We want a small square robot mop for our online shop: cordless, wanders over tile, laminate and sealed wood, and wipes with a washable pad, dry or damp. The buyers live in small flats, and many get it as a gift. There's no app and nothing to set up: one press and it goes. When it meets a wall or a chair leg it has to get away by itself. Think 100,000 a year, at about 8 dollars ex works with packing.

It should wipe a strip at least 230 mm wide, yet fit a 300 mm square carton and slide under furniture with 75 mm of room. Keep it under 750 g dry; the pad holds about 50 g of water. Speed between 0.1 and 0.3 m/s. The label will say 3.7 V, 5.4 W and 4 hours per charge. It charges from a USB port, and people will try 9 and 12 V adapters, so that mustn't kill it. They should notice from across the room when it wants charging. It needs a carrying handle that doesn't flop about and takes 60 N from a hand forcing it past its end. Pads come out of the wash fluffy or matted, and it must still drive. Drips from wet hands must not reach the electrics, but nobody has to rinse it. The top should look like rose-gold metal.

Returns eat our margin, so it has to survive an 0.8 m drop in its carton, and our people must be able to open it and swap a battery with a screwdriver. The factory has presses, moulding machines, lathes, die casting, sheet metal, sewing and board assembly, with platers, spring makers, wire formers and the usual catalogue suppliers nearby. Use whatever suits.

The designer's answer:

**1. What the brief means in forces**

- The robot will weigh about 6 N. Its weight is split between driven wheels, which need grip, and a pad, which drags.
- I take friction as 0.4 for tyres on wet tile, 0.8 on dry floor and 0.7 for a wet pad.
- Washed pile may stand anywhere from 8 to 14 mm.
- The handle must take 60 N against its end stop.

**2. Getting off a wall with one motor**

- Two motors, one per wheel, steer well. They also need a second motor and driver, and a way to sense the wall. At 8 dollars they lose.
- One motor on a fixed axle is cheapest, but it stops at the first wall.
- I choose one motor that drives a two-wheel turret, free to swing about an upright shaft. A bevel pair joins shaft and axle. While the body moves, the tyres hold the turret's heading and the shaft turns the wheels. When a wall stops the body, the shaft carries the turret round to a free direction. No sensor is needed.
- The turret touches only its own shaft, whose friction pulls the way it must swing.

**3. Keeping the wheels loaded on any pad**

- A turret fixed at one height hangs clear on a 14 mm pile and lifts the pad on an 8 mm one. So the shaft slides 2 mm up and 4 mm down in the gearbox.
- The spring must be soft. One of 0.2 N/mm that puts 5.3 N on the wheels on an 8 mm pile leaves 4.1 N on 14 mm. There a wet pad would drag with 0.7 × 2.6 = 1.8 N, more than the tyres' grip of 0.4 × 4.1 = 1.6 N. Wire of 0.6 mm, 11 mm across with 7.5 coils gives 0.13 N/mm. Pressed from 48.5 to 10.9 mm, it gives 37.6 × 0.13 = 4.9 N. With the turret's weight the wheels carry 5.5 N, and between 5.8 and 5.0 N over the travel.
- That length doesn't fit between a flat washer and the gear case. A hat-shaped washer lets the spring stand down in a cup in the turret's roof.

**4. Drive train: 55:1**

- The motor is a brushed size 260, at 4,800 rpm loaded. Two 13:61 spur stages and a 12:30 bevel pair give 4.69 × 4.69 × 2.5 = 55. On 32 mm wheels that is 87 rpm, or 0.15 m/s.
- Torque at the shaft is 1.5 mN m × 22 × 0.75 = 25 mN m. That pulls 25 × 2.5 / 16 = 3.9 N before bevel losses, against 0.7 × 1.7 = 1.2 N of drag from a wet 14 mm pad.
- Swinging on a dry floor takes about 34 mN m while one tyre scrubs and the other rolls. If both scrub, it takes 0.8 × 5.8 N × 20 mm = 93 mN m. Stall gives 124 with the cell at 3.7 V, and 100 at 3.0 V. Two 13:52 stages, 16:1, would drive at 0.2 m/s, but a nearly empty cell would give only 73.
- The motor stands beside the turret's well, which sets the size of the gears. A 13:61 pair at module 0.7 puts it 51.8 mm out. With 13:52 at that module it would stand at 45.5 mm, and its flat, 9.15 mm nearer, would cut into the well's wall at 38.1 mm.
- Acetal always meshes with nylon. The large nylon wheel is moulded 0.7% small, because it grows in room air.
- The pull tips the turret and skews the bevel mesh, so the bevel wheel's teeth are thinned by 0.28 mm, against 0.08 on its pinion.
- The turret shaft is 4 mm stainless steel. Its weakest section is the 2.5 mm upper end. With the turret fully down, 0.8 × 5.0 = 4.0 N of pull at the floor puts about 13 N on the top bearing, 12.4 mm from the shoulder: 13 × 12.4 / 1.53 mm³ = 105 MPa, under the 205 MPa yield of soft 304. But the shaft turns under this load, so fatigue at the sharp shoulder has still to be worked out, and a radius or a thicker end drawn if it needs one.

**5. A handle that disappears**

- A fixed arch with 25 mm for fingers and a 12 mm bar would stand about 100 mm high, over the 75 mm limit. So the handle folds into a channel, flush with the deck at 63 mm, where it closes a ring with a fixed band. A notch 78 mm wide lets fingers under it.
- It turns on two moulded 8 mm pins. A 6 × 1.5 O-ring on each is squeezed by 0.35 mm in its 8.3 mm eye, so friction should hold the handle at any angle.
- Two hidden tails, 18 mm long, meet pockets in the shell as the upper stop. A 60 N pull at 83 mm puts about 60 × 83 / 18 = 277 N on them together. The legs therefore get 3.7 mm walls and cross ribs.

**6. Water above, water below**

- An upstand 3 mm high round the shell's opening keeps drips in the handle's channel. A gutter under the button drains through a pipe past the board to a weep hole. A waterproof membrane, glued under the deck, closes the sound holes above the buzzer.
- From below, the well's wall and the gear case's plate shield the electrics. Screws over the wet pad are stainless.

**7. Power and charging**

- One protected 18650 cell of 2,000 mAh gives 3.7 V. The motor stalls at 1.46 A, which is 5.4 W.
- The charging board has a barrel socket for a USB lead, a fuse and a switch that opens above 6.2 V.
- The main board sits under the button with the charger, controller, start switch, lamps and motor switch. A shunt reports a stall. A buzzer under four sound holes calls the owner.
- Four leads run from the main board to the cell, motor, charging board and buzzer. Their plugs all differ, so a mix-up is unlikely. Forks keep the wires off the gearbox, and no wire runs to the top.

**8. Making it**

At 100,000 a year moulds are cheap per piece, so nearly everything that I shape is moulded.

- **Shell, deck, button ring:** ABS, metallised. It gives the metal look without a pressed shell that dents in the post. The shell's charging port needs one side pin; the deck is a straight pull.
- **Button:** unpigmented ABS under a thin mirror lacquer, so that the lamps glow through.
- **Base, band, handle, turret cover, wheels, cell strap:** ABS, drafted and cored to thin walls.
- **Gear case and cover, turret cage, washer:** acetal, because it is its own bearing and hardly swells over a wet pad.
- **Gears:** moulded acetal or PA6, pressed on knurls up to a shoulder or collar. The double gear runs on a bought 3 × 20 pin, and a flat drives the motor pinion.
- **Turret shaft and axle:** 304 headed from wire. Turning their collars from bar would waste metal.
- **Tyres:** TPE, stretched over a ridge on the rim.
- **Pad:** chenille sewn to die-cut polyester, held by four hook-and-loop pairs.
- **Badge and cell foam:** die-cut.
- **Turret spring:** wound from 304 wire.
- **Main and charging boards:** FR4, etched, placed and soldered.
- **Bought:** motor, cell, switch, buzzer, membrane, socket, headers and plugs, chenille, hem binding, hook-and-loop tape, O-rings, pin, and 28 tapping screws of one size, 2.6 × 8.

**9. Assembly and service**

1. Put the shaft through the cage and press on the bevel pinion. Add washer, spring and gear case, then press on the shaft gear. The free spring stands 19 mm above the shaft's end, so hold it upright while the case goes down.
2. Build the axle, lay it in the cage and screw on the turret cover.
3. Add pin, motor and double gear, and close the gearbox.
4. Screw the drive into the base. Add cell, strap, charging board, buzzer and main board, and plug in the leads, the cell last.
5. Lay the handle in the shell, fit the band, put badge, membrane, button and ring in the deck, screw the deck on, lower the top and screw it from below.
6. Press on the pad.

For service, peel off the pad and undo four screws. The top lifts away, and the cell is under a strap with two screws.

**10. Check against the brief**

- **Strip and carton:** met; the fringe is 255 mm wide against 230, and 265 mm over its longest yarn ends against 300.
- **Height:** met; 66 mm folded, about 70 on a 14 mm pile, against 75.
- **Mass:** met on estimate. I started from an allowance of 550 g; the pieces add up to about 630 g, against 750.
- **Speed:** to be tested on an empty cell. It is 0.15 m/s, and about 0.11 m/s with the cell at 3.0 V, close to the lower limit of 0.1. That is what the 22:1 spur stages needed at walls cost.
- **3.7 V, 5.4 W:** met at the cell's nominal voltage; 3.7 V × 1.46 A at stall = 5.4 W.
- **One press:** to be tested once the controller is programmed; the button is the only control.
- **Four hours:** to be tested. At no more than 0.3 A with a wet pad, 2.0 / 0.3 = 6.7 h. Pushing at walls all the time takes 34 / (22 × 0.75) = 2.1 mN m from the motor, or about 0.47 A: 2.0 / 0.47 = 4.3 h.
- **USB and wrong adapters:** to be tested; the cut-out should open above 6.2 V.
- **Charging call:** to be tested for loudness, through the membrane.
- **Handle:** to be tested, for 60 N and for friction. I estimate 17 MPa in the pins; the tails and the pockets' walls, which both take the 277 N, must be worked out too.
- **Fluffy and matted pads:** to be tested. The wheels stay loaded from 8 to 14 mm, which uses up the travel both ways. With a wet 14 mm pad on wet tile the pad carries 6.7 − 5.0 = 1.7 N and drags with 0.7 × 1.7 = 1.2 N, while the turret holds its heading up to 0.7 × 0.4 × 5.0 = 1.4 N. On 8 mm a dry pad is left with only 6.2 − 5.8 = 0.4 N, which a slightly lighter robot would lose, so weight and wiping must be checked before the spring is ordered.
- **Leaving walls and chair legs:** to be tested. On wet tile, with a wet 14 mm pad, the turret holds its heading up to 1.4 N, against 1.2 N of drag. Where the tyres' friction is under 1.2 / (0.7 × 5.0) = 0.34, the robot circles. The tyres' friction on wet tile must be measured, and if it falls short, a grippier TPE or a pad that drags less found before release. If both tyres scrub on a grippy dry floor, the swing takes 0.8 × 5.8 × 20 = 93 mN m, and a nearly empty cell gives 100. That is 8% to spare on guessed friction and gear losses, so the swing must be tried with a matted pad and an empty cell.
- **Drips, carton drop:** to be tested. Without their membrane the sound holes would be open above the buzzer, so its glue must hold in both tests.
- **Battery swap:** met; a screwdriver undoes four screws for the top and two for the strap, and the cell's lead unplugs.
- **Look:** met by metallising the shell and deck; the handle, band and badge are black.
- **Cost:** not costed; whether 8 dollars covers it with packing has to be worked out before release. One motor, no wall sensor, moulded bearings and one screw size serve it.
- **Stairs:** missed. It can't sense them, so it belongs in a room on one level. It could fall on someone below, so floor sensors that look past the fringe on every side must stop the motor at an edge; their reach and cost have to be worked out.

**11. Open points**

Not yet in the model that follows:

- Floor sensors; these hold up the release.

design.py (build123d, millimetres) builds the pieces and their assembly, and ends with product, the parts list, where each made piece names the folder of its shop programs. Its other words: bodies: what moves as one, the first standing still; joins: how the copies of a body hold; joints: a tree, each at 0 in the pose drawn; holds_by: the pair that keeps a setting, or hand, or load; lifted: off the floor for this move; stops: copies that meet at the end of a range; couples: gears, screws, belts and cables; rolls: how it runs on the floor; springs: their two ends; cables: drawn only; order: each copy with the way it comes from, and how far; show: about six seconds of the product at work; along: threaded on before the wire is fixed; yearly: how many are made in a year; spec: the ratings, loads, sizes and flows of such a product; drives: what moves each axis; tools: tool points with their payload. Part 1 of 2:

FILE: design.py
"""Square floor-mopping robot: one motor drives a free, sprung two-wheel turret in the opening of a chenille pad."""

import math
import random

from build123d import *


# Plan. Shell, channel, handle, deck and pad are rounded squares about the same four corner centres,
# so each is given by its corner radius. The housings share one origin: the turret's axis on the floor.
CORNER = 35
WALL = 2
THIN = 1.6  # inner walls
RIB = 1.2
ROOT_R = 0.5  # inside corners
DRAFT = 1
FIT = 0.2  # play between mouldings

# Shell
TOP = 63
SKIRT_Z = 12
SKIRT_R = 77.5
KNEE_Z = 41.5
KNEE_BLEND = 25
WAIST_R = 67  # the shoulder is slightly hollow under the rim
WAIST_Z = 58
WAIST_BLEND = 20
RIM_R = 65.4
CHANNEL_R = 62.2
CHANNEL_Z = 50.7
OPENING = (139, 140, 35)  # under the deck: length, width, corner radius
OPENING_X = 6.5
UPSTAND = 3  # round the opening and the screws, so that drips stay in the channel
PORT_D = 5.5
PORT_Z = 18

# Deck
DECK_R = 47
NOTCH_X = -68
NOTCH_W = 78
NOTCH_R = 6
NOTCH_COVE = 5  # its wall sweeps into its floor
NOTCH_FLOOR = 1.2
HUMP_L = 40  # between the centres of its round ends
HUMP_FOOT_R = 18
HUMP_TOP_R = 12.8
HUMP_H = 3
BADGE_R = 10.5
BADGE_T = 0.5
SOUND_AT = (-46, -51)
SOUND_HOLES = 4
SOUND_PITCH_R = 4.5
SOUND_HOLE_D = 1.8
SOUND_MOUTH = 0.5
MEMBRANE = (16, 0.3)  # under the sound holes: diameter, thickness

# Handle and fixed band
BAR_IN = DECK_R + 0.3
BAR_OUT = CHANNEL_R - 0.3
BAR_MID = (BAR_IN + BAR_OUT) / 2
BAR_T = 12
BAR_RIBS = (15, 45, 75)  # degrees round each corner
PIVOT_X = -7
PIVOT_Z = TOP - BAR_T / 2
BAND_X = PIVOT_X + BAR_T / 2 + FIT
HANDLE_UP = 60  # degrees from flat
HANDLE_SWING = 90  # to its upper stop
TAIL = (18, 9.4, 3.4)  # beyond each pivot, inside the band: length, width, top above the pivot
TAIL_WALL = 2.3
HANDLE_WALL = 3.1  # its sides
LEG_WALL = 3.7  # of the handle's straight legs
LEG_CELLS = 3
POCKET_W = 12  # in which a tail swings
POCKET_Y = 90
POCKET_WALL = 2.4
POCKET_REACH = math.hypot(TAIL[0], BAR_T / 2) + 0.6
PIVOT_D = 8
PIVOT_ROOT_R = 1
PIVOT_CORE = (2, 79.4, 84.4)  # a slot under each pin: width, from and to
PIVOT_IN = 75  # the pins' inner ends
EYE_D = PIVOT_D + 0.3
SADDLE_W = 14
ORING = (6, 1.5)  # friction ring: bore, cord
ORING_Y = 77.2

# Button
BUTTON_X = 54
BUTTON_D = 25
RING_D = 31
RING_H = 1.2
BUTTON_GAP = 0.3  # to the ring
BUTTON_PLAY = 0.5  # under the ring, so that the switch is never held down
LUG = (2.2, 4, 1.2)  # four keep the button in: length, width, thickness
BUTTON_FOOT = -4  # of its skirt, from the underside of the deck
DISH_D = 16
DISH_DEEP = 1.6
GUTTER_Z = 55  # catches what runs down beside the button
GUTTER_RIM = (8.6, 59.3)  # stands up inside the button's skirt: radius, top
DRAIN_X = 12.3  # from the button's axis
DRAIN_D = 2.4

# Pad
PAD_R = 80
PAD_HOLE_D = 90
PILE_T = 10
PILE_D = 6.5  # a tuft under the pad
PILE_PITCH = 9.5
BACKING_T = 1
PAD_TOP = PILE_T + BACKING_T
HEM_R = 82.5
HEM_Z = 9
STITCHES = 60  # in a quarter
FRINGE_R = 92.5
TUFT_ROWS = [(89.5, 1.9, 40, 0), (89.5, 5, 36, 12), (86.8, 6.6, 33, 36), (83.8, 7, 28, 42)]  # radius, height, tufts in a quarter, rise in degrees
TUFT_L = (5, 6, 7, 8)
TUFT_SEED = 2
YARN_D = 3.8
HOOK = (70, 16, 1.5)  # either tape of a pair that is 3 thick when closed
HOOK_R = 87
HOOK_SUNK = PAD_TOP + 2 * HOOK[2] - SKIRT_Z

# Screws: pan head 2.6 x 8 for plastics
SCREW_D = 2.6
SCREW_L = 8
PILOT_D = 2.1
CLEAR_D = 2.9
BOSS_D = 5.8
HEAD_ROOM_D = 6
TOWER_D = 9
SEAT_DEEP = 1.2  # a boss stands this deep in its collar

# Turret
AXLE_Z = 16
WHEEL_D = 32
WHEEL_W = 10
WHEEL_HUB = 1.1  # stands out toward the cheek
TRACK = 40
RIM_D = 27
TYRE_STRETCH = 0.35  # on the radius
TREADS = 24
SPOKES = 6
SHAFT_D = 4  # of the turret shaft and the axle
TIP_D = 2.5  # their ends, on which hubs are pressed up to the shoulder
COLLAR = (6.2, 0.8)
PRESS = 0.04  # interference of a hub or pin
RUN_PLAY = 0.15  # in the greased bores
RUN_D = SHAFT_D + RUN_PLAY
TURRET_D = 70
TURRET_LOW = 6  # clears a mat's edge
TURRET_TOP = 34.4
VAULT_R = 200  # the roof falls away ahead of the axle and behind it, so that it clears the gear case when the pull tips the turret
CHEEK_Y = 12.8
TURRET_SCREW_X = 24
TURRET_SEAT_Z = 24
BLISTER = (11.5, -8.2, -1.2)  # the room round the bevel wheel: radius, from and to along the axle
NECK_D = 6.4
NECK_TOP = 37
CUP_R = 6.8  # round the neck, for the spring
CAGE_WALL = 1.4

# Suspension. The turret hangs on its shaft alone, and the shaft slides in the gearbox.
# The spring and the turret's weight put 5.5 N on the wheels; the pad takes the other 0.7 N, and its water.
# From a matted pile of 8 to a full one of 14, the wheels keep between 5.8 and 5.0 N.
RISE = 2
DROP = 4
WASHER_Z = NECK_TOP + COLLAR[1]
WASHER_T = 1
WASHER_R = (3.65, 4.75, 5.9)  # inside its skirt, inside the spring, its brim
SPRING_WIRE = 0.6
SPRING_D = 11
SPRING_COILS = 7.5  # 0.13 N/mm
SPRING_FREE = 48.5
SPRING_Z = 31.7
DOME_R = 6
DOME_WALL = 1.4
DOME_TOP = 44
SPRING_L = DOME_TOP - DOME_WALL - SPRING_Z

# Gears
MODULE = 0.7
PINION_TEETH = 13
WHEEL_TEETH = 61
SHIFT = 0.3
TOOTH_ROOT_R = 0.2
THINNING = 0.08  # off each tooth, for backlash
SWELL = 0.007  # nylon grows by this share in room air, so its large wheel is moulded that much smaller
PRESSURE_ANGLE = 20
CENTRES = MODULE * (PINION_TEETH + WHEEL_TEETH) / 2
SPUR_RATIO = WHEEL_TEETH / PINION_TEETH
FACE = 4
PINION_FACE = 5.5
GEAR_HUB_D = 6.4
WIDE_HUB_D = 7.4  # round a shaft's full diameter
SHAFT_GEAR_HUB = (DOME_TOP + DROP, 53)  # from the shaft's shoulder up
SHAFT_GEAR_WEB = 1.4
LOW_MESH_Z = 45.7
HIGH_MESH_Z = LOW_MESH_Z + FACE + RISE + 0.5
LONG_PINION_Z = 42  # the double gear's foot; the shaft gear slides along its teeth
BEVEL_MODULE = 0.7
BEVEL_TEETH = (12, 30)
BEVEL_RATIO = BEVEL_TEETH[1] / BEVEL_TEETH[0]
BEVEL_THINNING = 0.28  # off each tooth of the large wheel, so that backlash is left when the pull tips the turret and skews the mesh
BEVEL_TOE = 0.72  # the teeth's small end, as a share of the cone
BEVEL_HEEL = BEVEL_MODULE * BEVEL_TEETH[1] / 2  # the large wheel's pitch radius
BEVEL_BACK = 7.2  # the large wheel's back, from the apex
BEVEL_FACE = 5  # the front of its hub, from the apex
BEVEL_HUB_TOP = 28.5
PIN = (3, 20)  # ISO 2338
PIN_Z = 38.2
PIN_PLAY = 0.2

# Shafts. Each step is a diameter and the place where it ends, along the shaft's axis in the robot.
SHAFT_Z = AXLE_Z + BEVEL_TOE * BEVEL_HEEL
SHAFT_TOP = 61.3
SHAFT_STEPS = [(TIP_D, BEVEL_HUB_TOP), (SHAFT_D, NECK_TOP), (COLLAR[0], WASHER_Z), (SHAFT_D, SHAFT_GEAR_HUB[0]), (TIP_D, SHAFT_TOP)]
SHAFT_KNURLS = [(SHAFT_Z + 0.6, BEVEL_HUB_TOP - 0.6), (SHAFT_GEAR_HUB[0] + 0.6, SHAFT_GEAR_HUB[1] - 0.4)]  # under the bevel pinion and the shaft gear
END_PLAY = 0.3  # of the turret, between the collar and the bevel pinion
AXLE_END = (TRACK + WHEEL_W) / 2
AXLE_SHOULDER = AXLE_END - WHEEL_W - WHEEL_HUB
AXLE_STEPS = [(TIP_D, -AXLE_SHOULDER), (SHAFT_D, -BEVEL_FACE), (COLLAR[0], COLLAR[1] - BEVEL_FACE), (SHAFT_D, AXLE_SHOULDER), (TIP_D, AXLE_END)]
AXLE_KNURLS = [(1 - AXLE_END, -AXLE_SHOULDER - 1), (WALL - CHEEK_Y, -BEVEL_FACE - 1), (AXLE_SHOULDER + 1, AXLE_END - 1)]  # under a wheel, the bevel wheel and the other wheel
END_CHAMFER = 0.3

# Gearbox
WELL_R = 36.5
CASE_Z = 37
CASE_FLOOR = CASE_Z + WALL
CASE_SPLIT = 45.5
CASE_ROOF = PIN_Z + PIN[1] + 0.2
CASE_R = 23.2
CASE_MOTOR_R = 15
CASE_EAR_W = 14
EAR_TOP = CASE_SPLIT + SEAT_DEEP + WALL

# Motor, size 260
MOTOR_Y = 2 * CENTRES
MOTOR_Z = 47.5  # its front face
MOTOR_D = 24.2
MOTOR_FLATS = 18.3
MOTOR_BODY = 25
MOTOR_CAP = 5
MOTOR_TABS = 3
MOTOR_TAB_X = 8
MOTOR_FOOT_X = 9  # where the cover bears on it
MOTOR_SHAFT = (2, 10)
MOTOR_FLAT = 0.5  # the shaft's flat, from its axis
MOTOR_PINION_Z = HIGH_MESH_Z + (FACE - PINION_FACE) / 2  # on the flat's shoulder
MOTOR_RIB_X = 5
MOTOR_RIB_D = 1.6
MOTOR_BOSS = (8, 2)
MOTOR_RPM = 4800  # loaded; 6000 free
MOTOR_RATED = 0.0015  # N m at 0.37 A
MOTOR_STALL = 0.0075  # N m at 1.46 A, 5.4 W
EFFICIENCY = 0.75  # of the two spur stages

# Base and cell
BASE_TOP = SKIRT_Z + THIN
BASE_R = SKIRT_R - WALL - FIT
LIP_TOP = 19
TOWER_SEAT_Z = 40.5
CELL = (18.6, 69.5)  # 18650 with its protection board, in a sleeve
CELL_ROOM = 70  # between its end stops
CELL_Y = -60
CELL_Z = 25
CELL_SADDLE_PITCH = 25
CELL_LEAD_PITCH = 2
FOAM = (14, 12, 4)
FOAM_R = 1.5
FOAM_SQUEEZE = 0.3
STRAP_Z = CELL_Z + CELL[0] / 2 + (1 - FOAM_SQUEEZE) * FOAM[2]
STRAP_SPAN = 29
FORK = (8, 10, 2.7)  # wire forks: width, height, slot that grips a pair
WIRE_Z = 20.5
STRAP_FORK = (5.6, 4, 1.9)
WEEP_D = 3

# Boards
BOARD_T = 1.6
BOARD = (38, 84)
BOARD_R = 3
BOARD_TOP = 45
BOARD_Z = BOARD_TOP - BOARD_T
BOARD_HOLE_D = 2.9
BOARD_DRAIN_D = 6.5
SOCKET_Y = 37
# JST series: pitch, pin, hole, the header's length beyond its poles, its width and height, the mated height
JST = {"XH": (2.5, 0.64, 1, 2.4, 5.75, 7, 9.8), "PH": (2, 0.5, 0.75, 1.9, 4.5, 6, 8), "ZH": (1.5, 0.5, 0.73, 1.5, 3.5, 4.5, 5.6)}
PLUG_GRIP = 0.015  # a side
SOCKETS = {"charge": (-6, SOCKET_Y, 2, "PH"), "motor": (6, SOCKET_Y, 2, "XH"), "buzzer": (-6, -SOCKET_Y, 2, "ZH"), "cell": (6, -SOCKET_Y, 3, "PH")}
SWITCH_W = 12
SWITCH_H = 5
SWITCH_BODY_H = 3.5
SWITCH_KNOB_D = 6.8
SWITCH_LEGS = (12.5, 5)
SWITCH_HOLE_D = 1.3
SWITCH_TRAVEL = 0.3
BUZZER = (14, 7)
BUZZER_AT = (-48, -49)  # under the sound holes
BUZZER_Z = 50
BUZZER_SOCKET_H = 3
JACK_BODY = (6.4, 11.5, 6.5)  # DC socket 3.5 x 1.35: width, length, height
JACK_FRONT = 10.8
JACK_AXIS = 3.6
JACK_DEEP = 8.5
JACK_TABS = [(0, 0, 0), (0, -5, 0), (3.3, -2.5, 90)]  # pin, sleeve, switch: x, y, turn
JACK_SLOT = (2, 0.8)
JACK_X = -(CORNER + BASE_R - FIT) + JACK_FRONT
JACK_BOARD = (30, 28)
JACK_BOARD_R = 2
JACK_BOARD_Y = 4
JACK_BOARD_Z = PORT_Z + JACK_AXIS
JACK_SCREWS = [(-10.5, -1), (10.5, -1)]
JACK_LEADS = [(-2, 15.5), (2, 15.5)]
LEAD_HOLE_D = 1
WIRE_D = 1.3  # AWG 24
BUZZER_WIRE_D = 0.9  # AWG 28
WIRE_BEND = 4


def mirrored(x, y):
    return [(x, y), (-x, y), (-x, -y), (x, -y)]


# Screw places
TOWER_XY = CORNER + BAR_MID * math.cos(math.radians(45))
TOWERS = mirrored(TOWER_XY, TOWER_XY)
DECK_SCREWS = mirrored(28, 75)
BAND_SCREW_X = 24
BAND_SCREWS = [(BAND_SCREW_X, -CORNER - BAR_MID), (CORNER + BAR_MID, 0), (BAND_SCREW_X, CORNER + BAR_MID)]
BOARD_HOLES = [(x, side * y) for x, y in ((-9, 11), (14, 20)) for side in (-1, 1)]
BOARD_SCREWS = [(BUTTON_X + x, y) for x, y in BOARD_HOLES]
CASE_SCREWS = mirrored(42, 24)
COVER_SCREWS = [(-23, MOTOR_Y), (23, MOTOR_Y), (0, -30)]
TURRET_SCREWS = [(-TURRET_SCREW_X, 0), (TURRET_SCREW_X, 0)]
STRAP_SCREWS = [(0, CELL_Y - STRAP_SPAN / 2), (0, CELL_Y + STRAP_SPAN / 2)]
JACK_POSTS = [(JACK_X + y, x) for x, y in JACK_SCREWS]
FORKS = [(25, 70, 0), (-25, 70, 0), (-62, 38, 60), (36, 54, 0)]  # x, y, the way the wires run
WEEPS = [(side * (BUTTON_X + DRAIN_X), 0) for side in (-1, 1)]

UP, DOWN = [0, 0, 1], [0, 0, -1]
LOW = (Align.CENTER, Align.CENTER, Align.MIN)
HIGH = (Align.CENTER, Align.CENTER, Align.MAX)


def lean(height, angle=DRAFT):
    """What a drafted wall leans over that height."""
    return abs(height) * math.tan(math.radians(angle))


def at(points, z):
    return [(x, y, z) for x, y in points]


def plan(r, z=0):
    """The rounded square of corner radius r."""
    with BuildSketch(Plane.XY.offset(z)) as outline:
        RectangleRounded(2 * (CORNER + r), 2 * (CORNER + r), r)
    return outline.sketch


def section(corners):
    """A face in the XZ plane from (x, z) or (x, z, radius) corners."""
    with BuildSketch(Plane.XZ) as face:
        with BuildLine():
            Polyline(*[c[:2] for c in corners], close=True)
        make_face()
        for c in corners:
            if len(c) > 2:
                fillet(face.vertices().sort_by_distance((c[0], c[1], 0))[0], c[2])
    return face.sketch


def turned(corners):
    """A section revolved about z."""
    with BuildPart() as body:
        revolve(section(corners), Axis.Z)
    return body.part


def round_plan(corners, quarters=4):
    """A section, given by corner radius and height, carried along the sides and round the corners of the plan."""
    profile = section(corners)
    with BuildPart() as quarter:
        extrude(Pos(CORNER, -CORNER) * profile, 2 * CORNER, dir=(0, 1, 0))
        revolve(Pos(CORNER, CORNER) * profile, Axis((CORNER, CORNER, 0), (0, 0, 1)), 90)
    with BuildPart() as ring:
        with PolarLocations(0, quarters, angular_range=90 * quarters):
            add(quarter.part)
    return ring.part


def post(d, height, angle=DRAFT):
    """A drafted boss or core pin of diameter d at z = 0; it hangs down if the height is negative."""
    return turned([(0, 0), (d / 2, 0), (d / 2 - lean(height, angle), height), (0, height)])


def rib(length, width, height, angle=DRAFT / 2):
    """A drafted rib along x on z = 0; it hangs down if the height is negative."""
    with BuildPart() as wall:
        with BuildSketch():
            Rectangle(length, width)
        with BuildSketch(Plane.XY.offset(height)):
            Rectangle(length - 2 * lean(height, angle), width - 2 * lean(height, angle))
        loft(ruled=True)
    return wall.part


def rooted(feature):
    """A boss or rib that stands or hangs on a wall at z = 0, with a fillet round its root."""
    foot = feature.faces().sort_by_distance((0, 0, 0))[0]
    with BuildPart() as whole:
        add(feature)
        extrude(Face(foot.outer_wire().offset_2d(ROOT_R + 0.1, Kind.INTERSECTION)), 0.3, dir=foot.normal_at())
        fillet([edge for edge in whole.edges().filter_by_position(Axis.Z, -0.01, 0.01) if foot.is_inside(edge @ 0.5)], ROOT_R)
    return whole.part


def boss(height, d=BOSS_D):
    """A screw boss that measures d at its tip; it hangs down if the height is negative."""
    return rooted(post(d + 2 * lean(height), height))


def bore(d, depth, draft=0):
    """A hole with a lead-in, from z = 0 down, or up if the depth is negative; it measures d at half its depth."""
    lead, slant = 0.3, lean(depth, draft) / 2
    return turned([(0, 0), (d / 2 + slant + lead, 0), (d / 2 + slant, -math.copysign(lead, depth)), (d / 2 - slant, -depth), (0, -depth)])


def pilot(depth):
    """The drafted hole in which a screw cuts its thread."""
    return bore(PILOT_D, depth, 0.6)


def tower(depth):
    """A pillar, still solid, that takes a boss in its collar once tower_hollow is cut from it; z = 0 is the boss's seat."""
    with BuildPart() as pillar:
        with Locations((0, 0, -depth)):
            add(boss(depth + SEAT_DEEP, TOWER_D))
    return pillar.part


def tower_hollow(depth):
    """The collar, the screw's hole and the driver's way up a pillar."""
    seat, head = (BOSS_D + FIT) / 2, HEAD_ROOM_D / 2
    return turned([(0, SEAT_DEEP), (seat + 0.3, SEAT_DEEP), (seat, SEAT_DEEP - 0.3), (seat, 0), (CLEAR_D / 2, 0), (CLEAR_D / 2, -WALL),
                   (head, -WALL), (head + lean(depth - WALL), -depth), (0, -depth)])


# ---------------------------------------------------------------- skin

def tail_pockets(wall):
    """The rooms under the channel in which the handle's tails swing, grown by a wall. Their back faces stop the tails' tips."""
    below = PIVOT_Z - CHANNEL_Z
    back, front = PIVOT_X - BAR_T / 2 - lean(TAIL[0] - below), PIVOT_X + POCKET_REACH
    with BuildPart() as pockets:
        with Locations(*[((back + front) / 2, y, CHANNEL_Z) for y in (-POCKET_Y, POCKET_Y)]):
            add(rib(front - back + 2 * wall, POCKET_W + 2 * wall, below - POCKET_REACH - wall, DRAFT))
        fillet(pockets.edges().filter_by_position(Axis.Z, 0, CHANNEL_Z - 1), ROOT_R + wall)
    return pockets.part


def opening(grow, z):
    """The opening under the deck."""
    length, width, r = OPENING
    with BuildSketch(Plane.XY.offset(z)) as outline:
        with Locations((OPENING_X, 0)):
            RectangleRounded(length + 2 * grow, width + 2 * grow, r + grow)
    return outline.sketch


def eyes():
    """The bores for the handle's pins, each with a lead-in that clears the pin's root."""
    r, mouth = EYE_D / 2, CORNER + DECK_R
    eye = turned([(0, PIVOT_IN - 0.5), (r, PIVOT_IN - 0.5), (r, mouth - 0.7), (r + 0.9, mouth + 0.2), (0, mouth + 0.2)])
    return [Location((PIVOT_X, 0, PIVOT_Z), (90 * side, 0, 0)) * eye for side in (-1, 1)]


def make_shell():
    knee_r = SKIRT_R - lean(KNEE_Z - SKIRT_Z)
    slope = math.atan2(knee_r - WAIST_R, WAIST_Z - KNEE_Z)
    waist_r = WAIST_R + 0.5 * math.tan(slope) - WALL / math.cos(slope)  # inside
    under_rim, under_floor = TOP - 3.6, CHANNEL_Z - WALL
    with BuildPart() as shell:
        # Skirt, shoulder, rim and the outer half of the channel
        add(round_plan([
            (SKIRT_R, SKIRT_Z), (knee_r, KNEE_Z, KNEE_BLEND), (WAIST_R, WAIST_Z, WAIST_BLEND), (RIM_R, TOP, 1.2), (CHANNEL_R + lean(TOP - CHANNEL_Z), TOP, 0.6),
            (CHANNEL_R, CHANNEL_Z, 1), (BAR_MID, CHANNEL_Z), (BAR_MID, under_floor), (CHANNEL_R + 1.4, under_floor, 1.5),
            (CHANNEL_R + 1.4 + lean(under_rim - under_floor), under_rim, ROOT_R), (waist_r - lean(under_rim - WAIST_Z + 0.5), under_rim, ROOT_R), (waist_r, WAIST_Z - 0.5),
            (knee_r - WALL, KNEE_Z - WALL * math.tan(slope / 2), KNEE_BLEND - WALL), (SKIRT_R - WALL, SKIRT_Z + 0.5), (SKIRT_R - WALL + 0.5, SKIRT_Z)]))
        # Channel floor, with the opening under the deck and the upstand round it
        extrude(plan(BAR_MID, under_floor), WALL)
        extrude(opening(RIB + 0.1, CHANNEL_Z), UPSTAND, taper=DRAFT)
        extrude(opening(0.05, CHANNEL_Z + UPSTAND), -UPSTAND - WALL, taper=DRAFT / 2, mode=Mode.SUBTRACT)
        # Bosses for the base
        with Locations(*at(TOWERS, under_floor)):
            add(boss(TOWER_SEAT_Z - under_floor))
        with Locations(*at(TOWERS, TOWER_SEAT_Z)):
            add(pilot(-SCREW_L), mode=Mode.SUBTRACT)
        # Collars that locate the deck and the band and keep water from their screws
        with Locations(*at(DECK_SCREWS + BAND_SCREWS, CHANNEL_Z)):
            add(post(BOSS_D + 2.6, UPSTAND))
        with Locations(*at(DECK_SCREWS + BAND_SCREWS, CHANNEL_Z + UPSTAND)):
            add(bore(BOSS_D + FIT + lean(UPSTAND), UPSTAND, DRAFT), mode=Mode.SUBTRACT)
        with Locations(*at(DECK_SCREWS + BAND_SCREWS, under_floor)):
            Cylinder(CLEAR_D / 2, WALL, align=LOW, mode=Mode.SUBTRACT)
        # Saddles: the lower halves of the handle's eyes
        saddle_l = CORNER + DECK_R - PIVOT_IN
        for side in (-1, 1):
            y = side * (PIVOT_IN + saddle_l / 2)
            with Locations((PIVOT_X, y, CHANNEL_Z)):
                add(rib(SADDLE_W, saddle_l, PIVOT_Z - CHANNEL_Z, DRAFT))
            with Locations((PIVOT_X, y, under_floor)):
                add(rib(SADDLE_W - 3, saddle_l - 3, PIVOT_Z - EYE_D / 2 - THIN - under_floor, DRAFT), mode=Mode.SUBTRACT)
        add(eyes(), mode=Mode.SUBTRACT)
        # Pockets of the handle's tails
        add(tail_pockets(POCKET_WALL))
        add(tail_pockets(0), mode=Mode.SUBTRACT)
        # Charging port
        with Locations((-CORNER - SKIRT_R, 0, PORT_Z)):
            Cylinder(PORT_D / 2, 4 * WALL, rotation=(0, 90, 0), mode=Mode.SUBTRACT)
    return shell.part


def deck_body(inset, top):
    """The deck from the channel's floor up, less the finger notch, whose wall sweeps into its floor."""
    floor = CHANNEL_Z + NOTCH_FLOOR - inset
    with BuildPart() as notch:
        with BuildSketch(Plane.XY.offset(floor)):
            with Locations((NOTCH_X + inset, 0)):
                RectangleRounded(40, NOTCH_W + 2 * inset, NOTCH_R + inset, align=(Align.MAX, Align.CENTER))
        extrude(amount=TOP + 1 - floor, taper=-DRAFT)
        fillet(notch.faces().sort_by(Axis.Z)[0].edges(), NOTCH_COVE + inset)
    with BuildPart() as body:
        extrude(plan(DECK_R - inset, CHANNEL_Z), top - CHANNEL_Z, taper=DRAFT)
        add(notch.part, mode=Mode.SUBTRACT)
    return body.part


def hump(z, foot_r, top_r):
    """The oblong swelling that carries the badge."""
    profile = section([(0, z - 0.5), (foot_r + 4, z - 0.5), (foot_r + 4, z), (foot_r, z, 9), (top_r, z + HUMP_H, 2), (0, z + HUMP_H)])
    with BuildPart() as swelling:
        extrude(Pos(0, -HUMP_L / 2) * profile, HUMP_L, dir=(0, 1, 0))
        revolve(Pos(0, HUMP_L / 2) * profile, Axis((0, HUMP_L / 2, 0), (0, 0, 1)), 180)
        add(swelling.part.rotate(Axis.Z, 180))
    return swelling.part


def is_crease(body, edge):
    """Whether the two faces at that edge meet at an angle."""
    one, other = (face.normal_at(edge @ 0.5) for face in body.faces() if any(edge.is_same(own) for own in face.edges()))
    return one.get_angle(other) > 10


def make_deck():
    under = TOP - WALL
    with BuildPart() as deck:
        add(deck_body(0, TOP))
        fillet([edge for edge in deck.edges() if edge.center().Z > CHANNEL_Z + 0.1 and is_crease(deck.part, edge)], 0.8)
        add(hump(TOP, HUMP_FOOT_R, HUMP_TOP_R))
        with BuildPart(mode=Mode.SUBTRACT) as room:
            add(deck_body(THIN, under))
            fillet(room.faces().sort_by(Axis.Z)[-1].edges(), ROOT_R)
        add(hump(under, HUMP_FOOT_R - 0.5, HUMP_TOP_R - 0.5), mode=Mode.SUBTRACT)
        # Seat of the badge
        with BuildSketch(Plane.XY.offset(TOP + HUMP_H)):
            SlotCenterToCenter(HUMP_L, 2 * BADGE_R + FIT, rotation=90)
        extrude(amount=-BADGE_T / 2, mode=Mode.SUBTRACT)
        # Gutter under the button, with a pipe that drains it past the board
        seat, (rim, rim_top), floor = RING_D / 2 + 0.05, GUTTER_RIM, GUTTER_Z - THIN
        with Locations((BUTTON_X, 0, under)):
            add(rooted(post(2 * (seat + RIB), floor - under, DRAFT / 2)))
        with Locations((BUTTON_X, 0)):
            add(turned([(0, TOP), (seat + 0.3, TOP), (seat, TOP - 0.3), (seat - lean(TOP - GUTTER_Z, DRAFT / 2), GUTTER_Z), (rim + RIB + 0.1, GUTTER_Z, ROOT_R),
                        (rim + RIB, rim_top), (rim + 0.1, rim_top), (rim, floor), (0, floor)]), mode=Mode.SUBTRACT)
        with Locations((BUTTON_X + DRAIN_X, 0, floor)):
            add(boss(BOARD_Z - floor, DRAIN_D + 2.2))
            add(turned([(0, THIN), (DRAIN_D / 2, THIN), (DRAIN_D / 2, 0), (DRAIN_D / 2 + lean(BOARD_Z - floor), BOARD_Z - floor), (0, BOARD_Z - floor)]), mode=Mode.SUBTRACT)
        # Sound holes, with countersunk mouths
        r = SOUND_HOLE_D / 2
        with Locations((*SOUND_AT, TOP)):
            with PolarLocations(SOUND_PITCH_R, SOUND_HOLES):
                add(turned([(0, 0), (r + SOUND_MOUTH, 0), (r, -SOUND_MOUTH), (r, -WALL), (0, -WALL)]), mode=Mode.SUBTRACT)
        # Bosses for the shell
        with Locations(*at(DECK_SCREWS, under)):
            add(boss(CHANNEL_Z - under))
        with Locations(*at(DECK_SCREWS, CHANNEL_Z)):
            add(pilot(CHANNEL_Z - under), mode=Mode.SUBTRACT)
        # Upper halves of the handle's eyes
        eye_l = CORNER + DECK_R - PIVOT_IN
        for side in (-1, 1):
            with Locations((PIVOT_X, side * (PIVOT_IN + eye_l / 2 - 0.5), under)):
                add(rib(EYE_D + 2 * THIN, eye_l - 1, PIVOT_Z - under, DRAFT))
            with Locations((PIVOT_X, side * (PIVOT_IN + eye_l / 2), CHANNEL_Z)):
                add(rib(SADDLE_W + 2 * FIT, eye_l + 1, PIVOT_Z - CHANNEL_Z, DRAFT), mode=Mode.SUBTRACT)
        add(eyes(), mode=Mode.SUBTRACT)
    return deck.part


def bar(start, closed, side_wall):
    """The bar of the handle and of the band: half the ring, toward +x from start, cored from below from closed on. z = 0 is its middle."""
    half, slant = BAR_T / 2, lean(BAR_T / 2)
    inner, outer = BAR_IN + side_wall, BAR_OUT - side_wall
    with BuildPart() as room:
        add(round_plan([(inner - slant, -half), (outer + slant, -half), (outer - slant, half - WALL, 0.8), (inner + slant, half - WALL, 0.8)]))
        split(bisect_by=Plane((closed, 0, 0), z_dir=(1, 0, -lean(1))))
        # Cross ribs
        for side in (-1, 1):
            for angle in BAR_RIBS:
                with Locations(Location((CORNER, side * CORNER, half), (0, 0, side * angle))):
                    with Locations((BAR_MID, 0)):
                        add(rib(BAR_OUT - BAR_IN, RIB, 1 - BAR_T), mode=Mode.SUBTRACT)
    with BuildPart() as half_ring:
        add(round_plan([(BAR_IN + slant, -half, 0.5), (BAR_OUT - slant, -half, 0.5), (BAR_OUT, 0), (BAR_OUT - slant, half, 0.8), (BAR_IN + slant, half, 0.8), (BAR_IN, 0)]))
        split(bisect_by=Plane.YZ.offset(start))
        add(room.part, mode=Mode.SUBTRACT)
    return half_ring.part


def make_handle():
    """Lies flat, toward -x; the origin is on its pivot."""
    half = BAR_T / 2
    leg_y, groove = CORNER + BAR_IN, 1.3 * ORING[1]
    with BuildPart() as handle:
        with Locations(Location((-PIVOT_X, 0, 0), (0, 0, 180))):
            add(bar(-PIVOT_X - half - 1, -PIVOT_X + WALL, HANDLE_WALL))
        # Round ends
        with BuildSketch(Plane.XZ):
            Rectangle(BAR_T, 2 * BAR_T, align=(Align.MIN, Align.CENTER))
            Circle(half, mode=Mode.SUBTRACT)
        extrude(amount=CORNER + SKIRT_R, both=True, mode=Mode.SUBTRACT)
        # The straight legs have thicker walls and cross ribs, against a hand that forces the stop
        leg_l = CORNER + PIVOT_X
        cell = (leg_l - WALL / 2) / LEG_CELLS
        with Locations(*[(-leg_l / 2, side * (CORNER + BAR_MID), -half) for side in (-1, 1)]):
            add(rib(leg_l, BAR_OUT - BAR_IN - WALL, BAR_T - WALL / 2))
            with GridLocations(cell, 0, LEG_CELLS, 1):
                add(rib(cell - RIB, BAR_OUT - BAR_IN - 2 * LEG_WALL, BAR_T - WALL), mode=Mode.SUBTRACT)
        # Tails, cored from below
        length, width, top = TAIL
        with Locations(*[(length / 2, side * (CORNER + BAR_MID), 0) for side in (-1, 1)]):
            add(rib(length, width, top))
            add(rib(length, width, -half))
            with Locations((-TAIL_WALL / 3, 0, -half)):
                add(rib(length - 4 * TAIL_WALL / 3, width - 2 * TAIL_WALL, half + top - TAIL_WALL), mode=Mode.SUBTRACT)
        # Pins, each with a rounded root and the groove of its friction ring, cored on the side that the stop does not load
        r, root, foot = PIVOT_D / 2, ORING[0] / 2, PIVOT_D / 2 + PIVOT_ROOT_R + 0.2
        pin = turned([(0, PIVOT_IN), (r - 0.4, PIVOT_IN), (r, PIVOT_IN + 0.4), (r, ORING_Y - groove / 2), (root, ORING_Y - groove / 2, 0.3),
                      (root, ORING_Y + groove / 2, 0.3), (r, ORING_Y + groove / 2), (r, leg_y + 0.15, PIVOT_ROOT_R), (foot, leg_y + 0.15), (foot, leg_y + 1), (0, leg_y + 1)])
        with Locations(Rot(90, 0, 0), Rot(-90, 0, 0)):
            add(pin)
        slot, start, end = PIVOT_CORE
        with Locations(*[(0, side * (start + end) / 2, -half) for side in (-1, 1)]):
            add(rib(slot, end - start, half + 0.4), mode=Mode.SUBTRACT)
    return handle.part


def make_band():
    """The fixed half of the black ring, open at its ends for the handle's tails; z = 0 is the middle of its height."""
    half, foot = BAR_T / 2, CHANNEL_Z - PIVOT_Z
    with BuildPart() as band:
        add(bar(BAND_X - 1, BAND_X - WALL, WALL))
        extrude(section([(BAND_X - 2, -half), (BAND_X + lean(half), -half), (BAND_X, 0), (BAND_X + lean(half), half), (BAND_X - 2, half)]),
                CORNER + SKIRT_R, both=True, mode=Mode.SUBTRACT)
        # Screw bosses
        with Locations(*at(BAND_SCREWS, half - WALL)):
            add(boss(foot - half + WALL))
        with Locations(*at(BAND_SCREWS, foot)):
            add(pilot(foot - half + WALL), mode=Mode.SUBTRACT)
    return band.part


def make_badge():
    with BuildPart() as badge:
        with BuildSketch():
            SlotCenterToCenter(HUMP_L, 2 * BADGE_R, rotation=90)
        extrude(amount=BADGE_T)
    return badge.part


def make_ring():
    """The bright bead that guides the button and keeps it in. Its skirt stands in the gutter. z = 0 is the deck's underside."""
    inner, outer, foot = BUTTON_D / 2 + BUTTON_GAP, RING_D / 2, GUTTER_Z - TOP + WALL
    crest, skirt, shoulder = WALL + RING_H, outer - 1.3, BUTTON_FOOT + LUG[2] + BUTTON_PLAY
    with BuildPart() as ring:
        revolve(section([(inner, shoulder), (inner + lean(crest - shoulder), crest, 1.2), (outer - lean(crest - WALL / 2), crest, 1.2), (outer, WALL / 2),
                         (outer - lean(WALL / 2 - foot, 0.6), foot, 0.3), (skirt + lean(shoulder - foot), foot), (skirt, shoulder, 0.3)]), Axis.Z)
    return ring.part


def make_button():
    """It rests on the switch's knob, and the lamps glow through its unpigmented cap and thin mirror lacquer. z = 0 is the deck's underside."""
    r, crest = BUTTON_D / 2, WALL + 0.8
    dish, stem = crest - DISH_DEEP, BOARD_TOP + SWITCH_H - TOP + WALL
    with BuildPart() as button:
        revolve(section([(0, dish), (DISH_D / 2, dish, 5), (r - 1.6, crest, 1), (r - lean(crest - BUTTON_FOOT), crest, 0.6), (r, BUTTON_FOOT),
                         (r - 1.8, BUTTON_FOOT), (r - 2, dish - 0.9, ROOT_R), (DISH_D / 2, dish - 1.8, 5), (0, dish - 1.8)]), Axis.Z)
        with Locations((0, 0, BUTTON_FOOT)):
            with PolarLocations(r + FIT, 4):
                add(rib(*LUG, DRAFT))
        # Hollow stem on the switch
        with Locations((0, 0, dish - 1.8)):
            add(rooted(post(SWITCH_KNOB_D - 1, stem - dish + 1.8, DRAFT / 2)))
            add(post(SWITCH_KNOB_D - 3.8, stem - dish + 1.8, -DRAFT / 2), mode=Mode.SUBTRACT)
    return button.part


# ---------------------------------------------------------------- pad

def pad_layer(z, thickness):
    with BuildPart() as layer:
        with BuildSketch(Plane.XY.offset(z)):
            add(plan(PAD_R))
            Circle(PAD_HOLE_D / 2, mode=Mode.SUBTRACT)
        extrude(amount=thickness)
    return layer.part


def make_backing():
    return pad_layer(0, BACKING_T)


def along_quarter(r, z, share):
    """The place at that share of one side and its corner; its x points outward."""
    run = share * (2 * CORNER + math.pi * r / 2) - 2 * CORNER
    if run < 0:
        return Pos(CORNER + r, CORNER + run, z)
    return Pos(CORNER, CORNER, z) * Rot(0, 0, math.degrees(run / r)) * Pos(r, 0, 0)


def tuft_places():
    """Place and length of each yarn end in a quarter of the fringe. They lean every way, and keep clear of each other."""
    chance, taken, tufts = random.Random(TUFT_SEED), [], []
    for r, z, count, rise in TUFT_ROWS:
        for k in range(count):
            for attempt in range(60):
                length = chance.choice(TUFT_L)
                place = along_quarter(r, z, (k + chance.uniform(0.1, 0.9)) / count)
                place *= Rot(0, 0, chance.uniform(-40, 40)) * Rot(0, 90 - rise - chance.uniform(0, 22), 0)
                spine = [tuple((place * Pos(0, 0, s)).position) for s in range(length - 1)]
                if all(math.dist(p, q) > YARN_D for p in spine for q in taken):
                    taken += [q for x, y, h in spine for q in ((x, y, h), (-y, x, h), (y, -x, h))]
                    tufts.append((place, length))
                    break
    return tufts


def pile_places():
    """The tufts under a quarter of the pad, in staggered rows between the turret's opening and the fringe."""
    rows = range(round((CORNER + PAD_R) / PILE_PITCH))
    grid = [((i + 0.25 + j % 2 / 2) * PILE_PITCH, (j + 0.5) * PILE_PITCH) for i in rows for j in rows]
    return [(x, y) for x, y in grid if math.hypot(x, y) > PAD_HOLE_D / 2 + PILE_D / 2 + 0.5 and x > PILE_D / 2
            and math.hypot(max(x - CORNER, 0), max(y - CORNER, 0)) < SKIRT_R - PILE_D / 2 - 0.5]


def make_chenille():
    """The mop cloth: tufts under its ground, and a dense fringe of yarn ends all round."""
    r = YARN_D / 2 - 0.1
    yarn = {length: turned([(0, 0), (0.8 * r, 0), (r, length, 0.85 * r), (0, length)]).solid() for length in TUFT_L}
    tuft = Solid.make_cone(0.4 * PILE_D, 0.5 * PILE_D, (HEM_Z + PILE_T) / 2)
    quarter = [place * yarn[length] for place, length in tuft_places()] + [Pos(x, y) * tuft for x, y in pile_places()]
    with BuildPart() as ground:
        add(pad_layer(HEM_Z, PILE_T - HEM_Z))
        add(round_plan([(SKIRT_R, 0), (FRINGE_R, 0), (FRINGE_R, 4.6), (FRINGE_R - 3.5, 7.8), (HEM_R, HEM_Z), (SKIRT_R, HEM_Z)]))
    with BuildPart() as cloth:
        add(ground.part.solid().fuse(*(Rot(0, 0, 90 * k) * end for end in quarter for k in range(4))), clean=False)
    return cloth.part


def make_hem():
    """Overlock binding round the edge of the backing, with its stitches."""
    top, inner = SKIRT_Z - 0.1, SKIRT_R + 0.6
    binding = round_plan([(PAD_R, HEM_Z), (HEM_R, HEM_Z), (HEM_R, top), (inner, top), (inner, PAD_TOP), (PAD_R, PAD_TOP)])
    stitch = Solid.make_cylinder(0.8, HEM_R - inner - 0.6, Plane.YZ)
    stitches = [Rot(0, 0, 90 * quarter) * along_quarter(inner + 0.3, top - 0.2, (k + 0.5) / STITCHES) * stitch for k in range(STITCHES) for quarter in range(4)]
    with BuildPart() as hem:
        add(binding.solid().fuse(*stitches))
    return hem.part


def make_tape():
    """Either side of a hook-and-loop strip."""
    with BuildPart() as tape:
        with BuildSketch():
            RectangleRounded(*HOOK[:2], 3)
        extrude(amount=HOOK[2])
    return tape.part


# ---------------------------------------------------------------- base

def tape_seats(grow, z):
    with BuildSketch(Plane.XY.offset(z)) as outline:
        with PolarLocations(HOOK_R, 4):
            RectangleRounded(HOOK[1] + 1 + 2 * grow, HOOK[0] + 1 + 2 * grow, 3.5 + grow)
    return outline.sketch


def fork(size, floor):
    """A rib across x with a slot that grips a pair of wires; the slot's floor is that high."""
    width, height, slot = size
    with BuildPart() as prongs:
        add(rooted(rib(THIN, width, height)))
        with Locations((0, 0, height)):
            add(rib(2 * THIN, slot, floor - height, DRAFT), mode=Mode.SUBTRACT)
    return prongs.part


def make_base():
    well_h = CASE_Z - SKIRT_Z
    well_foot = WELL_R + lean(well_h)
    with BuildPart() as base:
        extrude(plan(BASE_R - 2 * THIN, SKIRT_Z), THIN)
        # Lip inside the shell's skirt, with a gap for the charging socket
        lip = BASE_R - lean(LIP_TOP - SKIRT_Z)
        add(round_plan([(BASE_R - 2 * THIN, SKIRT_Z), (BASE_R, SKIRT_Z), (lip, LIP_TOP - 0.5), (lip - 0.5, LIP_TOP), (lip - THIN + 0.3, LIP_TOP),
                        (BASE_R - THIN, BASE_TOP, ROOT_R), (BASE_R - 2 * THIN, BASE_TOP)]))
        with Locations((-CORNER - BASE_R, 0, LIP_TOP)):
            add(rib(6, JACK_BODY[0] + 2, BASE_TOP + 0.8 - LIP_TOP, DRAFT), mode=Mode.SUBTRACT)
        # Seats of the hook tapes, sunk so that the pad lies against the floor
        extrude(tape_seats(THIN, BASE_TOP), HOOK_SUNK, taper=DRAFT)
        extrude(tape_seats(0, SKIRT_Z), HOOK_SUNK, taper=DRAFT, mode=Mode.SUBTRACT)
        # Ribs from the well to the pillars
        reach = math.hypot(*TOWERS[0])
        with Locations((0, 0, BASE_TOP)):
            with PolarLocations((reach + WELL_R) / 2, 4, 45):
                add(rooted(rib(reach - WELL_R, RIB, 4)))
        # Well of the turret
        with Locations((0, 0, BASE_TOP)):
            add(boss(CASE_Z - BASE_TOP, 2 * (WELL_R + THIN)))
        revolve(section([(0, SKIRT_Z), (well_foot + 1, SKIRT_Z), (well_foot - lean(1), SKIRT_Z + 1), (WELL_R, CASE_Z), (0, CASE_Z)]), Axis.Z, mode=Mode.SUBTRACT)
        # Pillars for the shell
        with Locations(*at(TOWERS, TOWER_SEAT_Z)):
            add(tower(TOWER_SEAT_Z - BASE_TOP))
            add(tower_hollow(TOWER_SEAT_Z - SKIRT_Z), mode=Mode.SUBTRACT)
        # Cradle of the cell: three saddles and two end stops
        with Locations(*[(x, CELL_Y, BASE_TOP) for x in (-CELL_SADDLE_PITCH, 0, CELL_SADDLE_PITCH)]):
            add(rooted(rib(THIN, CELL[0] + 6, CELL_Z - 2 - BASE_TOP)))
        with Locations((0, CELL_Y, CELL_Z)):
            Cylinder(CELL[0] / 2, CELL[1], rotation=(0, 90, 0), mode=Mode.SUBTRACT)
        with Locations(*[(side * (CELL_ROOM + THIN) / 2, CELL_Y, BASE_TOP) for side in (-1, 1)]):
            add(rooted(rib(THIN, 14, 8)))
        # Posts for the gearbox, the strap and both boards; the tall ones are cored from below
        for places, top in ((CASE_SCREWS, CASE_Z), (STRAP_SCREWS, STRAP_Z), (BOARD_SCREWS, BOARD_Z), (JACK_POSTS, JACK_BOARD_Z)):
            with Locations(*at(places, BASE_TOP)):
                add(boss(top - BASE_TOP))
            with Locations(*at(places, top)):
                add(pilot(SCREW_L - 0.5), mode=Mode.SUBTRACT)
            if top > CELL_Z:
                with Locations(*at(places, SKIRT_Z)):
                    add(post(3.8, top - SCREW_L - 1 - SKIRT_Z), mode=Mode.SUBTRACT)
        # Hollow pillar that holds the buzzer under the sound holes
        with Locations((*BUZZER_AT, BASE_TOP)):
            add(boss(BUZZER_Z + BUZZER_SOCKET_H - BASE_TOP, BUZZER[0] + FIT + 2 * RIB))
        with Locations((*BUZZER_AT, BUZZER_Z + BUZZER_SOCKET_H)):
            add(bore(BUZZER[0] + FIT, BUZZER_SOCKET_H, DRAFT), mode=Mode.SUBTRACT)
        with Locations((*BUZZER_AT, SKIRT_Z)):
            add(post(BUZZER[0] + 1.4, BUZZER_Z - THIN - SKIRT_Z), mode=Mode.SUBTRACT)
        # Forks that keep the wires off the gearbox
        with Locations(*[Location((x, y, BASE_TOP), (0, 0, turn)) for x, y, turn in FORKS]):
            add(fork(FORK, WIRE_Z - 1 - BASE_TOP))
        # Weep holes; one lies under the button's drain
        with Locations(*at(WEEPS, SKIRT_Z)):
            Cylinder(WEEP_D / 2, THIN, align=LOW, mode=Mode.SUBTRACT)
    return base.part


def make_strap():
    """Flat strap over the cell, with two ribs that stiffen it and a fork for the buzzer's wires."""
    with BuildPart() as strap:
        with BuildSketch():
            SlotCenterToCenter(STRAP_SPAN, 8, rotation=90)
            RectangleRounded(FOAM[0] + 4, CELL[0], 4)
        extrude(amount=WALL, taper=DRAFT)
        with Locations(*[(x, 0, WALL) for x in (-FOAM[0] / 2, FOAM[0] / 2)]):
            add(rooted(rib(RIB, FOAM[1], 1.5)))
        with Locations((0, 0, WALL)):
            add(fork(STRAP_FORK, 2))
        with Locations((0, -STRAP_SPAN / 2), (0, STRAP_SPAN / 2)):
            Cylinder(CLEAR_D / 2, WALL, align=LOW, mode=Mode.SUBTRACT)
    return strap.part


def make_foam():
    with BuildPart() as foam:
        with BuildSketch():
            RectangleRounded(*FOAM[:2], FOAM_R)
        extrude(amount=FOAM[2])
    return foam.part


# ---------------------------------------------------------------- gears

def flank(module, teeth, shift, thinning=THINNING):
    """One involute flank of a tooth on +x, from the root circle to the tip, as (radius, angle in radians)."""
    alpha, pitch_r = math.radians(PRESSURE_ANGLE), module * teeth / 2
    base, root, tip = pitch_r * math.cos(alpha), pitch_r - (1.25 - shift) * module, pitch_r + (1 + shift) * module
    at_base = (math.pi / 2 + 2 * shift * math.tan(alpha) - thinning / module) / teeth + math.tan(alpha) - alpha
    start = max(base, root + 0.1)
    radii = [start + (tip - start) * share for share in (0, 0.1, 0.35, 0.65, 1)]
    points = [(r, at_base - math.tan(math.acos(base / r)) + math.acos(base / r)) for r in radii]
    return [(root, points[0][1]), *points] if start == base else [(root, points[0][1]), *points[1:]]


def polar(r, angle):
    return r * math.cos(angle), r * math.sin(angle)


def spur(teeth, shift, z, inset=0, module=MODULE):
    """The outline of a spur gear at height z, with a tooth on +x; inset comes off every face, for draft."""
    side, step = flank(module, teeth, shift), 2 * math.pi / teeth
    root, *working, tip = side
    turn = inset / working[0][0]
    side = [(root[0] - inset, root[1] - turn), *((r, a - turn) for r, a in working), (tip[0] - inset, tip[1] - turn / 2)]
    radial = len(side) > 5
    with BuildLine() as tooth:
        up, down = ([polar(r, way * a) for r, a in side] for way in (-1, 1))
        for points in (up, down):
            if radial:
                Line(*points[:2])
            Spline(*points[radial:])
        Line(up[-1], down[-1])
        Line(down[0], polar(side[0][0], step - side[0][1]))
    rim = Wire([edge.rotate(Axis.Z, 360 * k / teeth) for k in range(teeth) for edge in tooth.edges()])
    with BuildSketch(Plane.XY.offset(z)) as outline:
        add(Face(rim))
        fillet([v for v in outline.vertices() if math.hypot(v.X, v.Y) < side[0][0] + 0.01], TOOTH_ROOT_R)
    return outline.sketch


def dished_wheel(z):
    """A 61-tooth nylon wheel from height z up, with a thin web between rim and hub."""
    rim, hub, deep = MODULE * WHEEL_TEETH / 2 - 3, GEAR_HUB_D / 2 + 1, (FACE - THIN) / 2
    with BuildPart() as wheel:
        extrude(spur(WHEEL_TEETH, -SHIFT, z, module=MODULE / (1 + SWELL)), FACE, dir=UP)
        for face, way in ((z, 1), (z + FACE, -1)):
            revolve(section([(hub - 1, face), (rim, face), (rim - 0.4, face + way * deep, ROOT_R), (hub, face + way * deep, ROOT_R)]), Axis.Z, mode=Mode.SUBTRACT)
    return wheel.part


def shaft_hole(d, low, high):
    """A bore with a lead-in at both ends."""
    r = d / 2
    return turned([(0, low), (r + 0.25, low), (r, low + 0.3), (r, high - 0.3), (r + 0.25, high), (0, high)])


def make_motor_pinion():
    with BuildPart() as pinion:
        extrude(spur(PINION_TEETH, SHIFT, 0), PINION_FACE, dir=UP)
        with BuildPart(mode=Mode.SUBTRACT):
            add(shaft_hole(MOTOR_SHAFT[0] - PRESS, 0, PINION_FACE))
            split(bisect_by=Plane.YZ.offset(MOTOR_FLAT), keep=Keep.BOTTOM)
    return pinion.part


def make_double_gear():
    """Long, drafted pinion below, wheel above; z = 0 is the wheel's underside."""
    foot = LONG_PINION_Z - HIGH_MESH_Z
    with BuildPart() as gear:
        add(dished_wheel(0))
        loft([spur(PINION_TEETH, SHIFT, z, lean(z - FACE / 2, 0.6) - THINNING / 2) for z in (foot, FACE / 2)], ruled=True)
        add(shaft_hole(PIN[0] + PIN_PLAY, foot, FACE), mode=Mode.SUBTRACT)
    return gear.part


def make_shaft_gear():
    """A shallow cup that passes over the case's dome; z = 0 is the underside of its teeth."""
    foot, top = (z - LOW_MESH_Z for z in SHAFT_GEAR_HUB)
    rim, web, hub = MODULE * WHEEL_TEETH / 2 - 3, FACE - SHAFT_GEAR_WEB, GEAR_HUB_D / 2
    with BuildPart() as gear:
        extrude(spur(WHEEL_TEETH, -SHIFT, 0), FACE, dir=UP)
        revolve(section([(0, 0), (rim, 0), (rim - 0.4, web, ROOT_R), (hub + 0.3, web), (hub, foot), (0, foot)]), Axis.Z, mode=Mode.SUBTRACT)
        with Locations((0, 0, FACE)):
            add(rooted(post(GEAR_HUB_D - 0.4, top - FACE)))
        add(shaft_hole(TIP_D - PRESS, foot, top), mode=Mode.SUBTRACT)
    return gear.part

def bevel(teeth, mate, shift, thinning, blank):
    """Straight bevel teeth on their root cone, trimmed to the blank's section. The apex is the origin, the back faces +z."""
    cone, reach = math.atan2(teeth, mate), BEVEL_MODULE * math.hypot(teeth, mate) / 2
    virtual = teeth / math.cos(cone)
    side, pitch_r = flank(BEVEL_MODULE, virtual, shift, thinning)[-5:], BEVEL_MODULE * virtual / 2
    root_cone = cone - math.atan((1.25 - shift) * BEVEL_MODULE / reach)
    profiles = []
    for share in (0.55, 1.2):
        back_cone = Plane((share * reach * math.sin(cone), 0, share * reach * math.cos(cone)), x_dir=(math.cos(cone), 0, -math.sin(cone)), z_dir=(math.sin(cone), 0, math.cos(cone)))
        with BuildSketch(back_cone) as profile:
            with BuildLine():
                left, right = ([(share * (r * math.cos(a) - pitch_r), share * way * r * math.sin(a)) for r, a in side] for way in (1, -1))
                foot = -share * (1.7 - shift) * BEVEL_MODULE
                Spline(*left)
                Line(left[-1], right[-1])
                Spline(*right)
                Polyline(right[0], (foot, 0.9 * right[0][1]), (foot, 0.9 * left[0][1]), left[0])
            make_face()
        profiles.append(profile.sketch)
    with BuildPart() as gear:
        tooth = loft(profiles, ruled=True, mode=Mode.PRIVATE)
        revolve(section([(0, 1), (math.tan(root_cone), 1), (2 * reach * math.tan(root_cone), 2 * reach), (0, 2 * reach)]).rotate(Axis.Z, 180 / teeth), Axis.Z)
        with PolarLocations(0, teeth):
            add(tooth)
        revolve(section(blank).rotate(Axis.Z, 180 / teeth), Axis.Z, mode=Mode.INTERSECT)
    return gear.part


def make_bevel_pinion():
    toe, top = BEVEL_TOE * BEVEL_HEEL, BEVEL_HUB_TOP - AXLE_Z
    with BuildPart() as pinion:
        add(bevel(*BEVEL_TEETH, SHIFT, THINNING, [(0, toe), (6, toe), (6, BEVEL_HEEL), (0, BEVEL_HEEL)]))
        with Locations((0, 0, BEVEL_HEEL)):
            add(post(GEAR_HUB_D, top - BEVEL_HEEL))
        add(shaft_hole(TIP_D - PRESS, toe, top), mode=Mode.SUBTRACT)
    return pinion.part


def make_bevel_wheel():
    toe, face, end = BEVEL_TOE * BEVEL_HEEL, BEVEL_FACE, CHEEK_Y - WALL / 2
    with BuildPart() as wheel:
        add(bevel(*BEVEL_TEETH[::-1], -SHIFT, BEVEL_THINNING, [(0, face), (toe - 0.3, face), (toe + 0.2, 2), (BEVEL_HEEL, 2), (BEVEL_HEEL + 0.2, BEVEL_BACK), (0, BEVEL_BACK)]))
        with Locations((0, 0, BEVEL_BACK)):
            add(post(WIDE_HUB_D, end - BEVEL_BACK))
        add(shaft_hole(SHAFT_D - PRESS, face, end), mode=Mode.SUBTRACT)
    return wheel.part


# ---------------------------------------------------------------- turret

def rod_profile(start, steps):
    """Half the section of a stepped shaft, as (radius, place), with both ends chamfered."""
    starts = [start, *(end for _, end in steps)]
    side = [(d / 2, z) for (d, end), begin in zip(steps, starts) for z in (begin, end)]
    (first, low), (last, high) = side[0], side[-1]
    return [(0, low), (first - END_CHAMFER, low), (first, low + END_CHAMFER), *side[1:-1], (last, high - END_CHAMFER), (last - END_CHAMFER, high), (0, high)]


def make_turret_shaft():
    """The turret's kingpin: its collar presses the turret down. z = 0 is the floor."""
    # Its straight knurls, 0.15 over their seats, aren't drawn
    with BuildPart() as shaft:
        revolve(section(rod_profile(SHAFT_Z, SHAFT_STEPS)), Axis.Z)
    return shaft.part


def make_axle():
    """The bevel wheel passes clear over the thin end and stops at the collar. z = 0 is its middle."""
    # Its straight knurls, 0.15 over their seats, aren't drawn
    with BuildPart() as axle:
        revolve(section(rod_profile(-AXLE_END, AXLE_STEPS)), Axis.Z)
    return axle.part


def cheeks(z):
    """The two walls that carry the axle, from height z to the axle's plane."""
    with BuildPart() as walls:
        with Locations((0, -CHEEK_Y, z), (0, CHEEK_Y, z)):
            add(rib(TURRET_D, WALL, AXLE_Z - z))
        Cylinder(TURRET_D / 2 - 1, TURRET_TOP, align=LOW, mode=Mode.INTERSECT)
    return walls.part


def cage_drum(inset):
    """The cage's skirt and vaulted roof as a solid, less a wall."""
    with BuildPart() as drum:
        with Locations((0, 0, AXLE_Z)):
            add(post(TURRET_D - 2 * inset, CASE_Z - AXLE_Z))
        with Locations((0, 0, TURRET_TOP - VAULT_R)):
            Cylinder(VAULT_R - inset, 2 * TURRET_D, rotation=(90, 0, 0), mode=Mode.INTERSECT)
        fillet(drum.faces().sort_by(Axis.Z)[-1].edges(), 2.4 - inset)
    return drum.part


def roof_holes(body):
    """The edges of what passes through the vaulted roof."""
    roof = body.faces().filter_by(GeomType.CYLINDER).sort_by(SortBy.AREA)[-1]
    return [edge for hole in roof.inner_wires() for edge in hole.edges()]


def make_cage():
    """Upper half of the turret; its neck turns on the turret shaft, and nothing of it touches the body."""
    neck, foot = NECK_D / 2, BEVEL_HUB_TOP + END_PLAY
    floor, cup = foot + CAGE_WALL, CUP_R + CAGE_WALL
    with BuildPart() as cage:
        # Skirt, roof, the cup for the spring, and the neck
        add(cage_drum(0))
        revolve(section([(0, floor), (CUP_R, floor, ROOT_R), (CUP_R + lean(NECK_TOP - floor), NECK_TOP), (0, NECK_TOP)]), Axis.Z, mode=Mode.SUBTRACT)
        fillet(roof_holes(cage), 0.8)
        root = neck + lean(NECK_TOP - floor)
        revolve(section([(0, foot), (root + 1, foot), (root + 1, floor), (root, floor, ROOT_R), (neck, NECK_TOP - 0.3), (neck - 0.3, NECK_TOP), (0, NECK_TOP)]), Axis.Z)
        # The room inside, less the cup, the bosses for the cover and the bearings of the axle
        with BuildPart(mode=Mode.SUBTRACT) as room:
            add(cage_drum(CAGE_WALL))
            revolve(section([(0, foot), (cup, foot, 1.5), (cup + lean(NECK_TOP - foot), NECK_TOP), (0, NECK_TOP)]), Axis.Z, mode=Mode.SUBTRACT)
            with Locations(*at(TURRET_SCREWS, TURRET_SEAT_Z)):
                add(post(BOSS_D, TURRET_TOP - TURRET_SEAT_Z, -DRAFT), mode=Mode.SUBTRACT)
            fillet(roof_holes(room), ROOT_R)
            add(cheeks(TURRET_TOP - CAGE_WALL / 2), mode=Mode.SUBTRACT)
        add(shaft_hole(RUN_D, foot, NECK_TOP), mode=Mode.SUBTRACT)
        with Locations((0, 0, AXLE_Z)):
            Cylinder(RUN_D / 2, TRACK, rotation=(90, 0, 0), mode=Mode.SUBTRACT)
        with Locations(*at(TURRET_SCREWS, TURRET_SEAT_Z)):
            add(pilot(0.5 - SCREW_L), mode=Mode.SUBTRACT)
    return cage.part


def blister(wall):
    """The room round the bevel wheel, grown by a wall, as far as it lies under the top of the cover's floor."""
    r, start, end = BLISTER[0] + wall, BLISTER[1] - wall, BLISTER[2] + wall
    with BuildPart() as drum:
        with Locations(Location((0, 0, AXLE_Z), (-90, 0, 0))):
            add(turned([(0, start - 1), (r, start, ROOT_R + wall), (r, end, ROOT_R + wall), (0, end + 1)]))
        split(bisect_by=Plane.XY.offset(TURRET_LOW + THIN), keep=Keep.BOTTOM)
    return drum.part
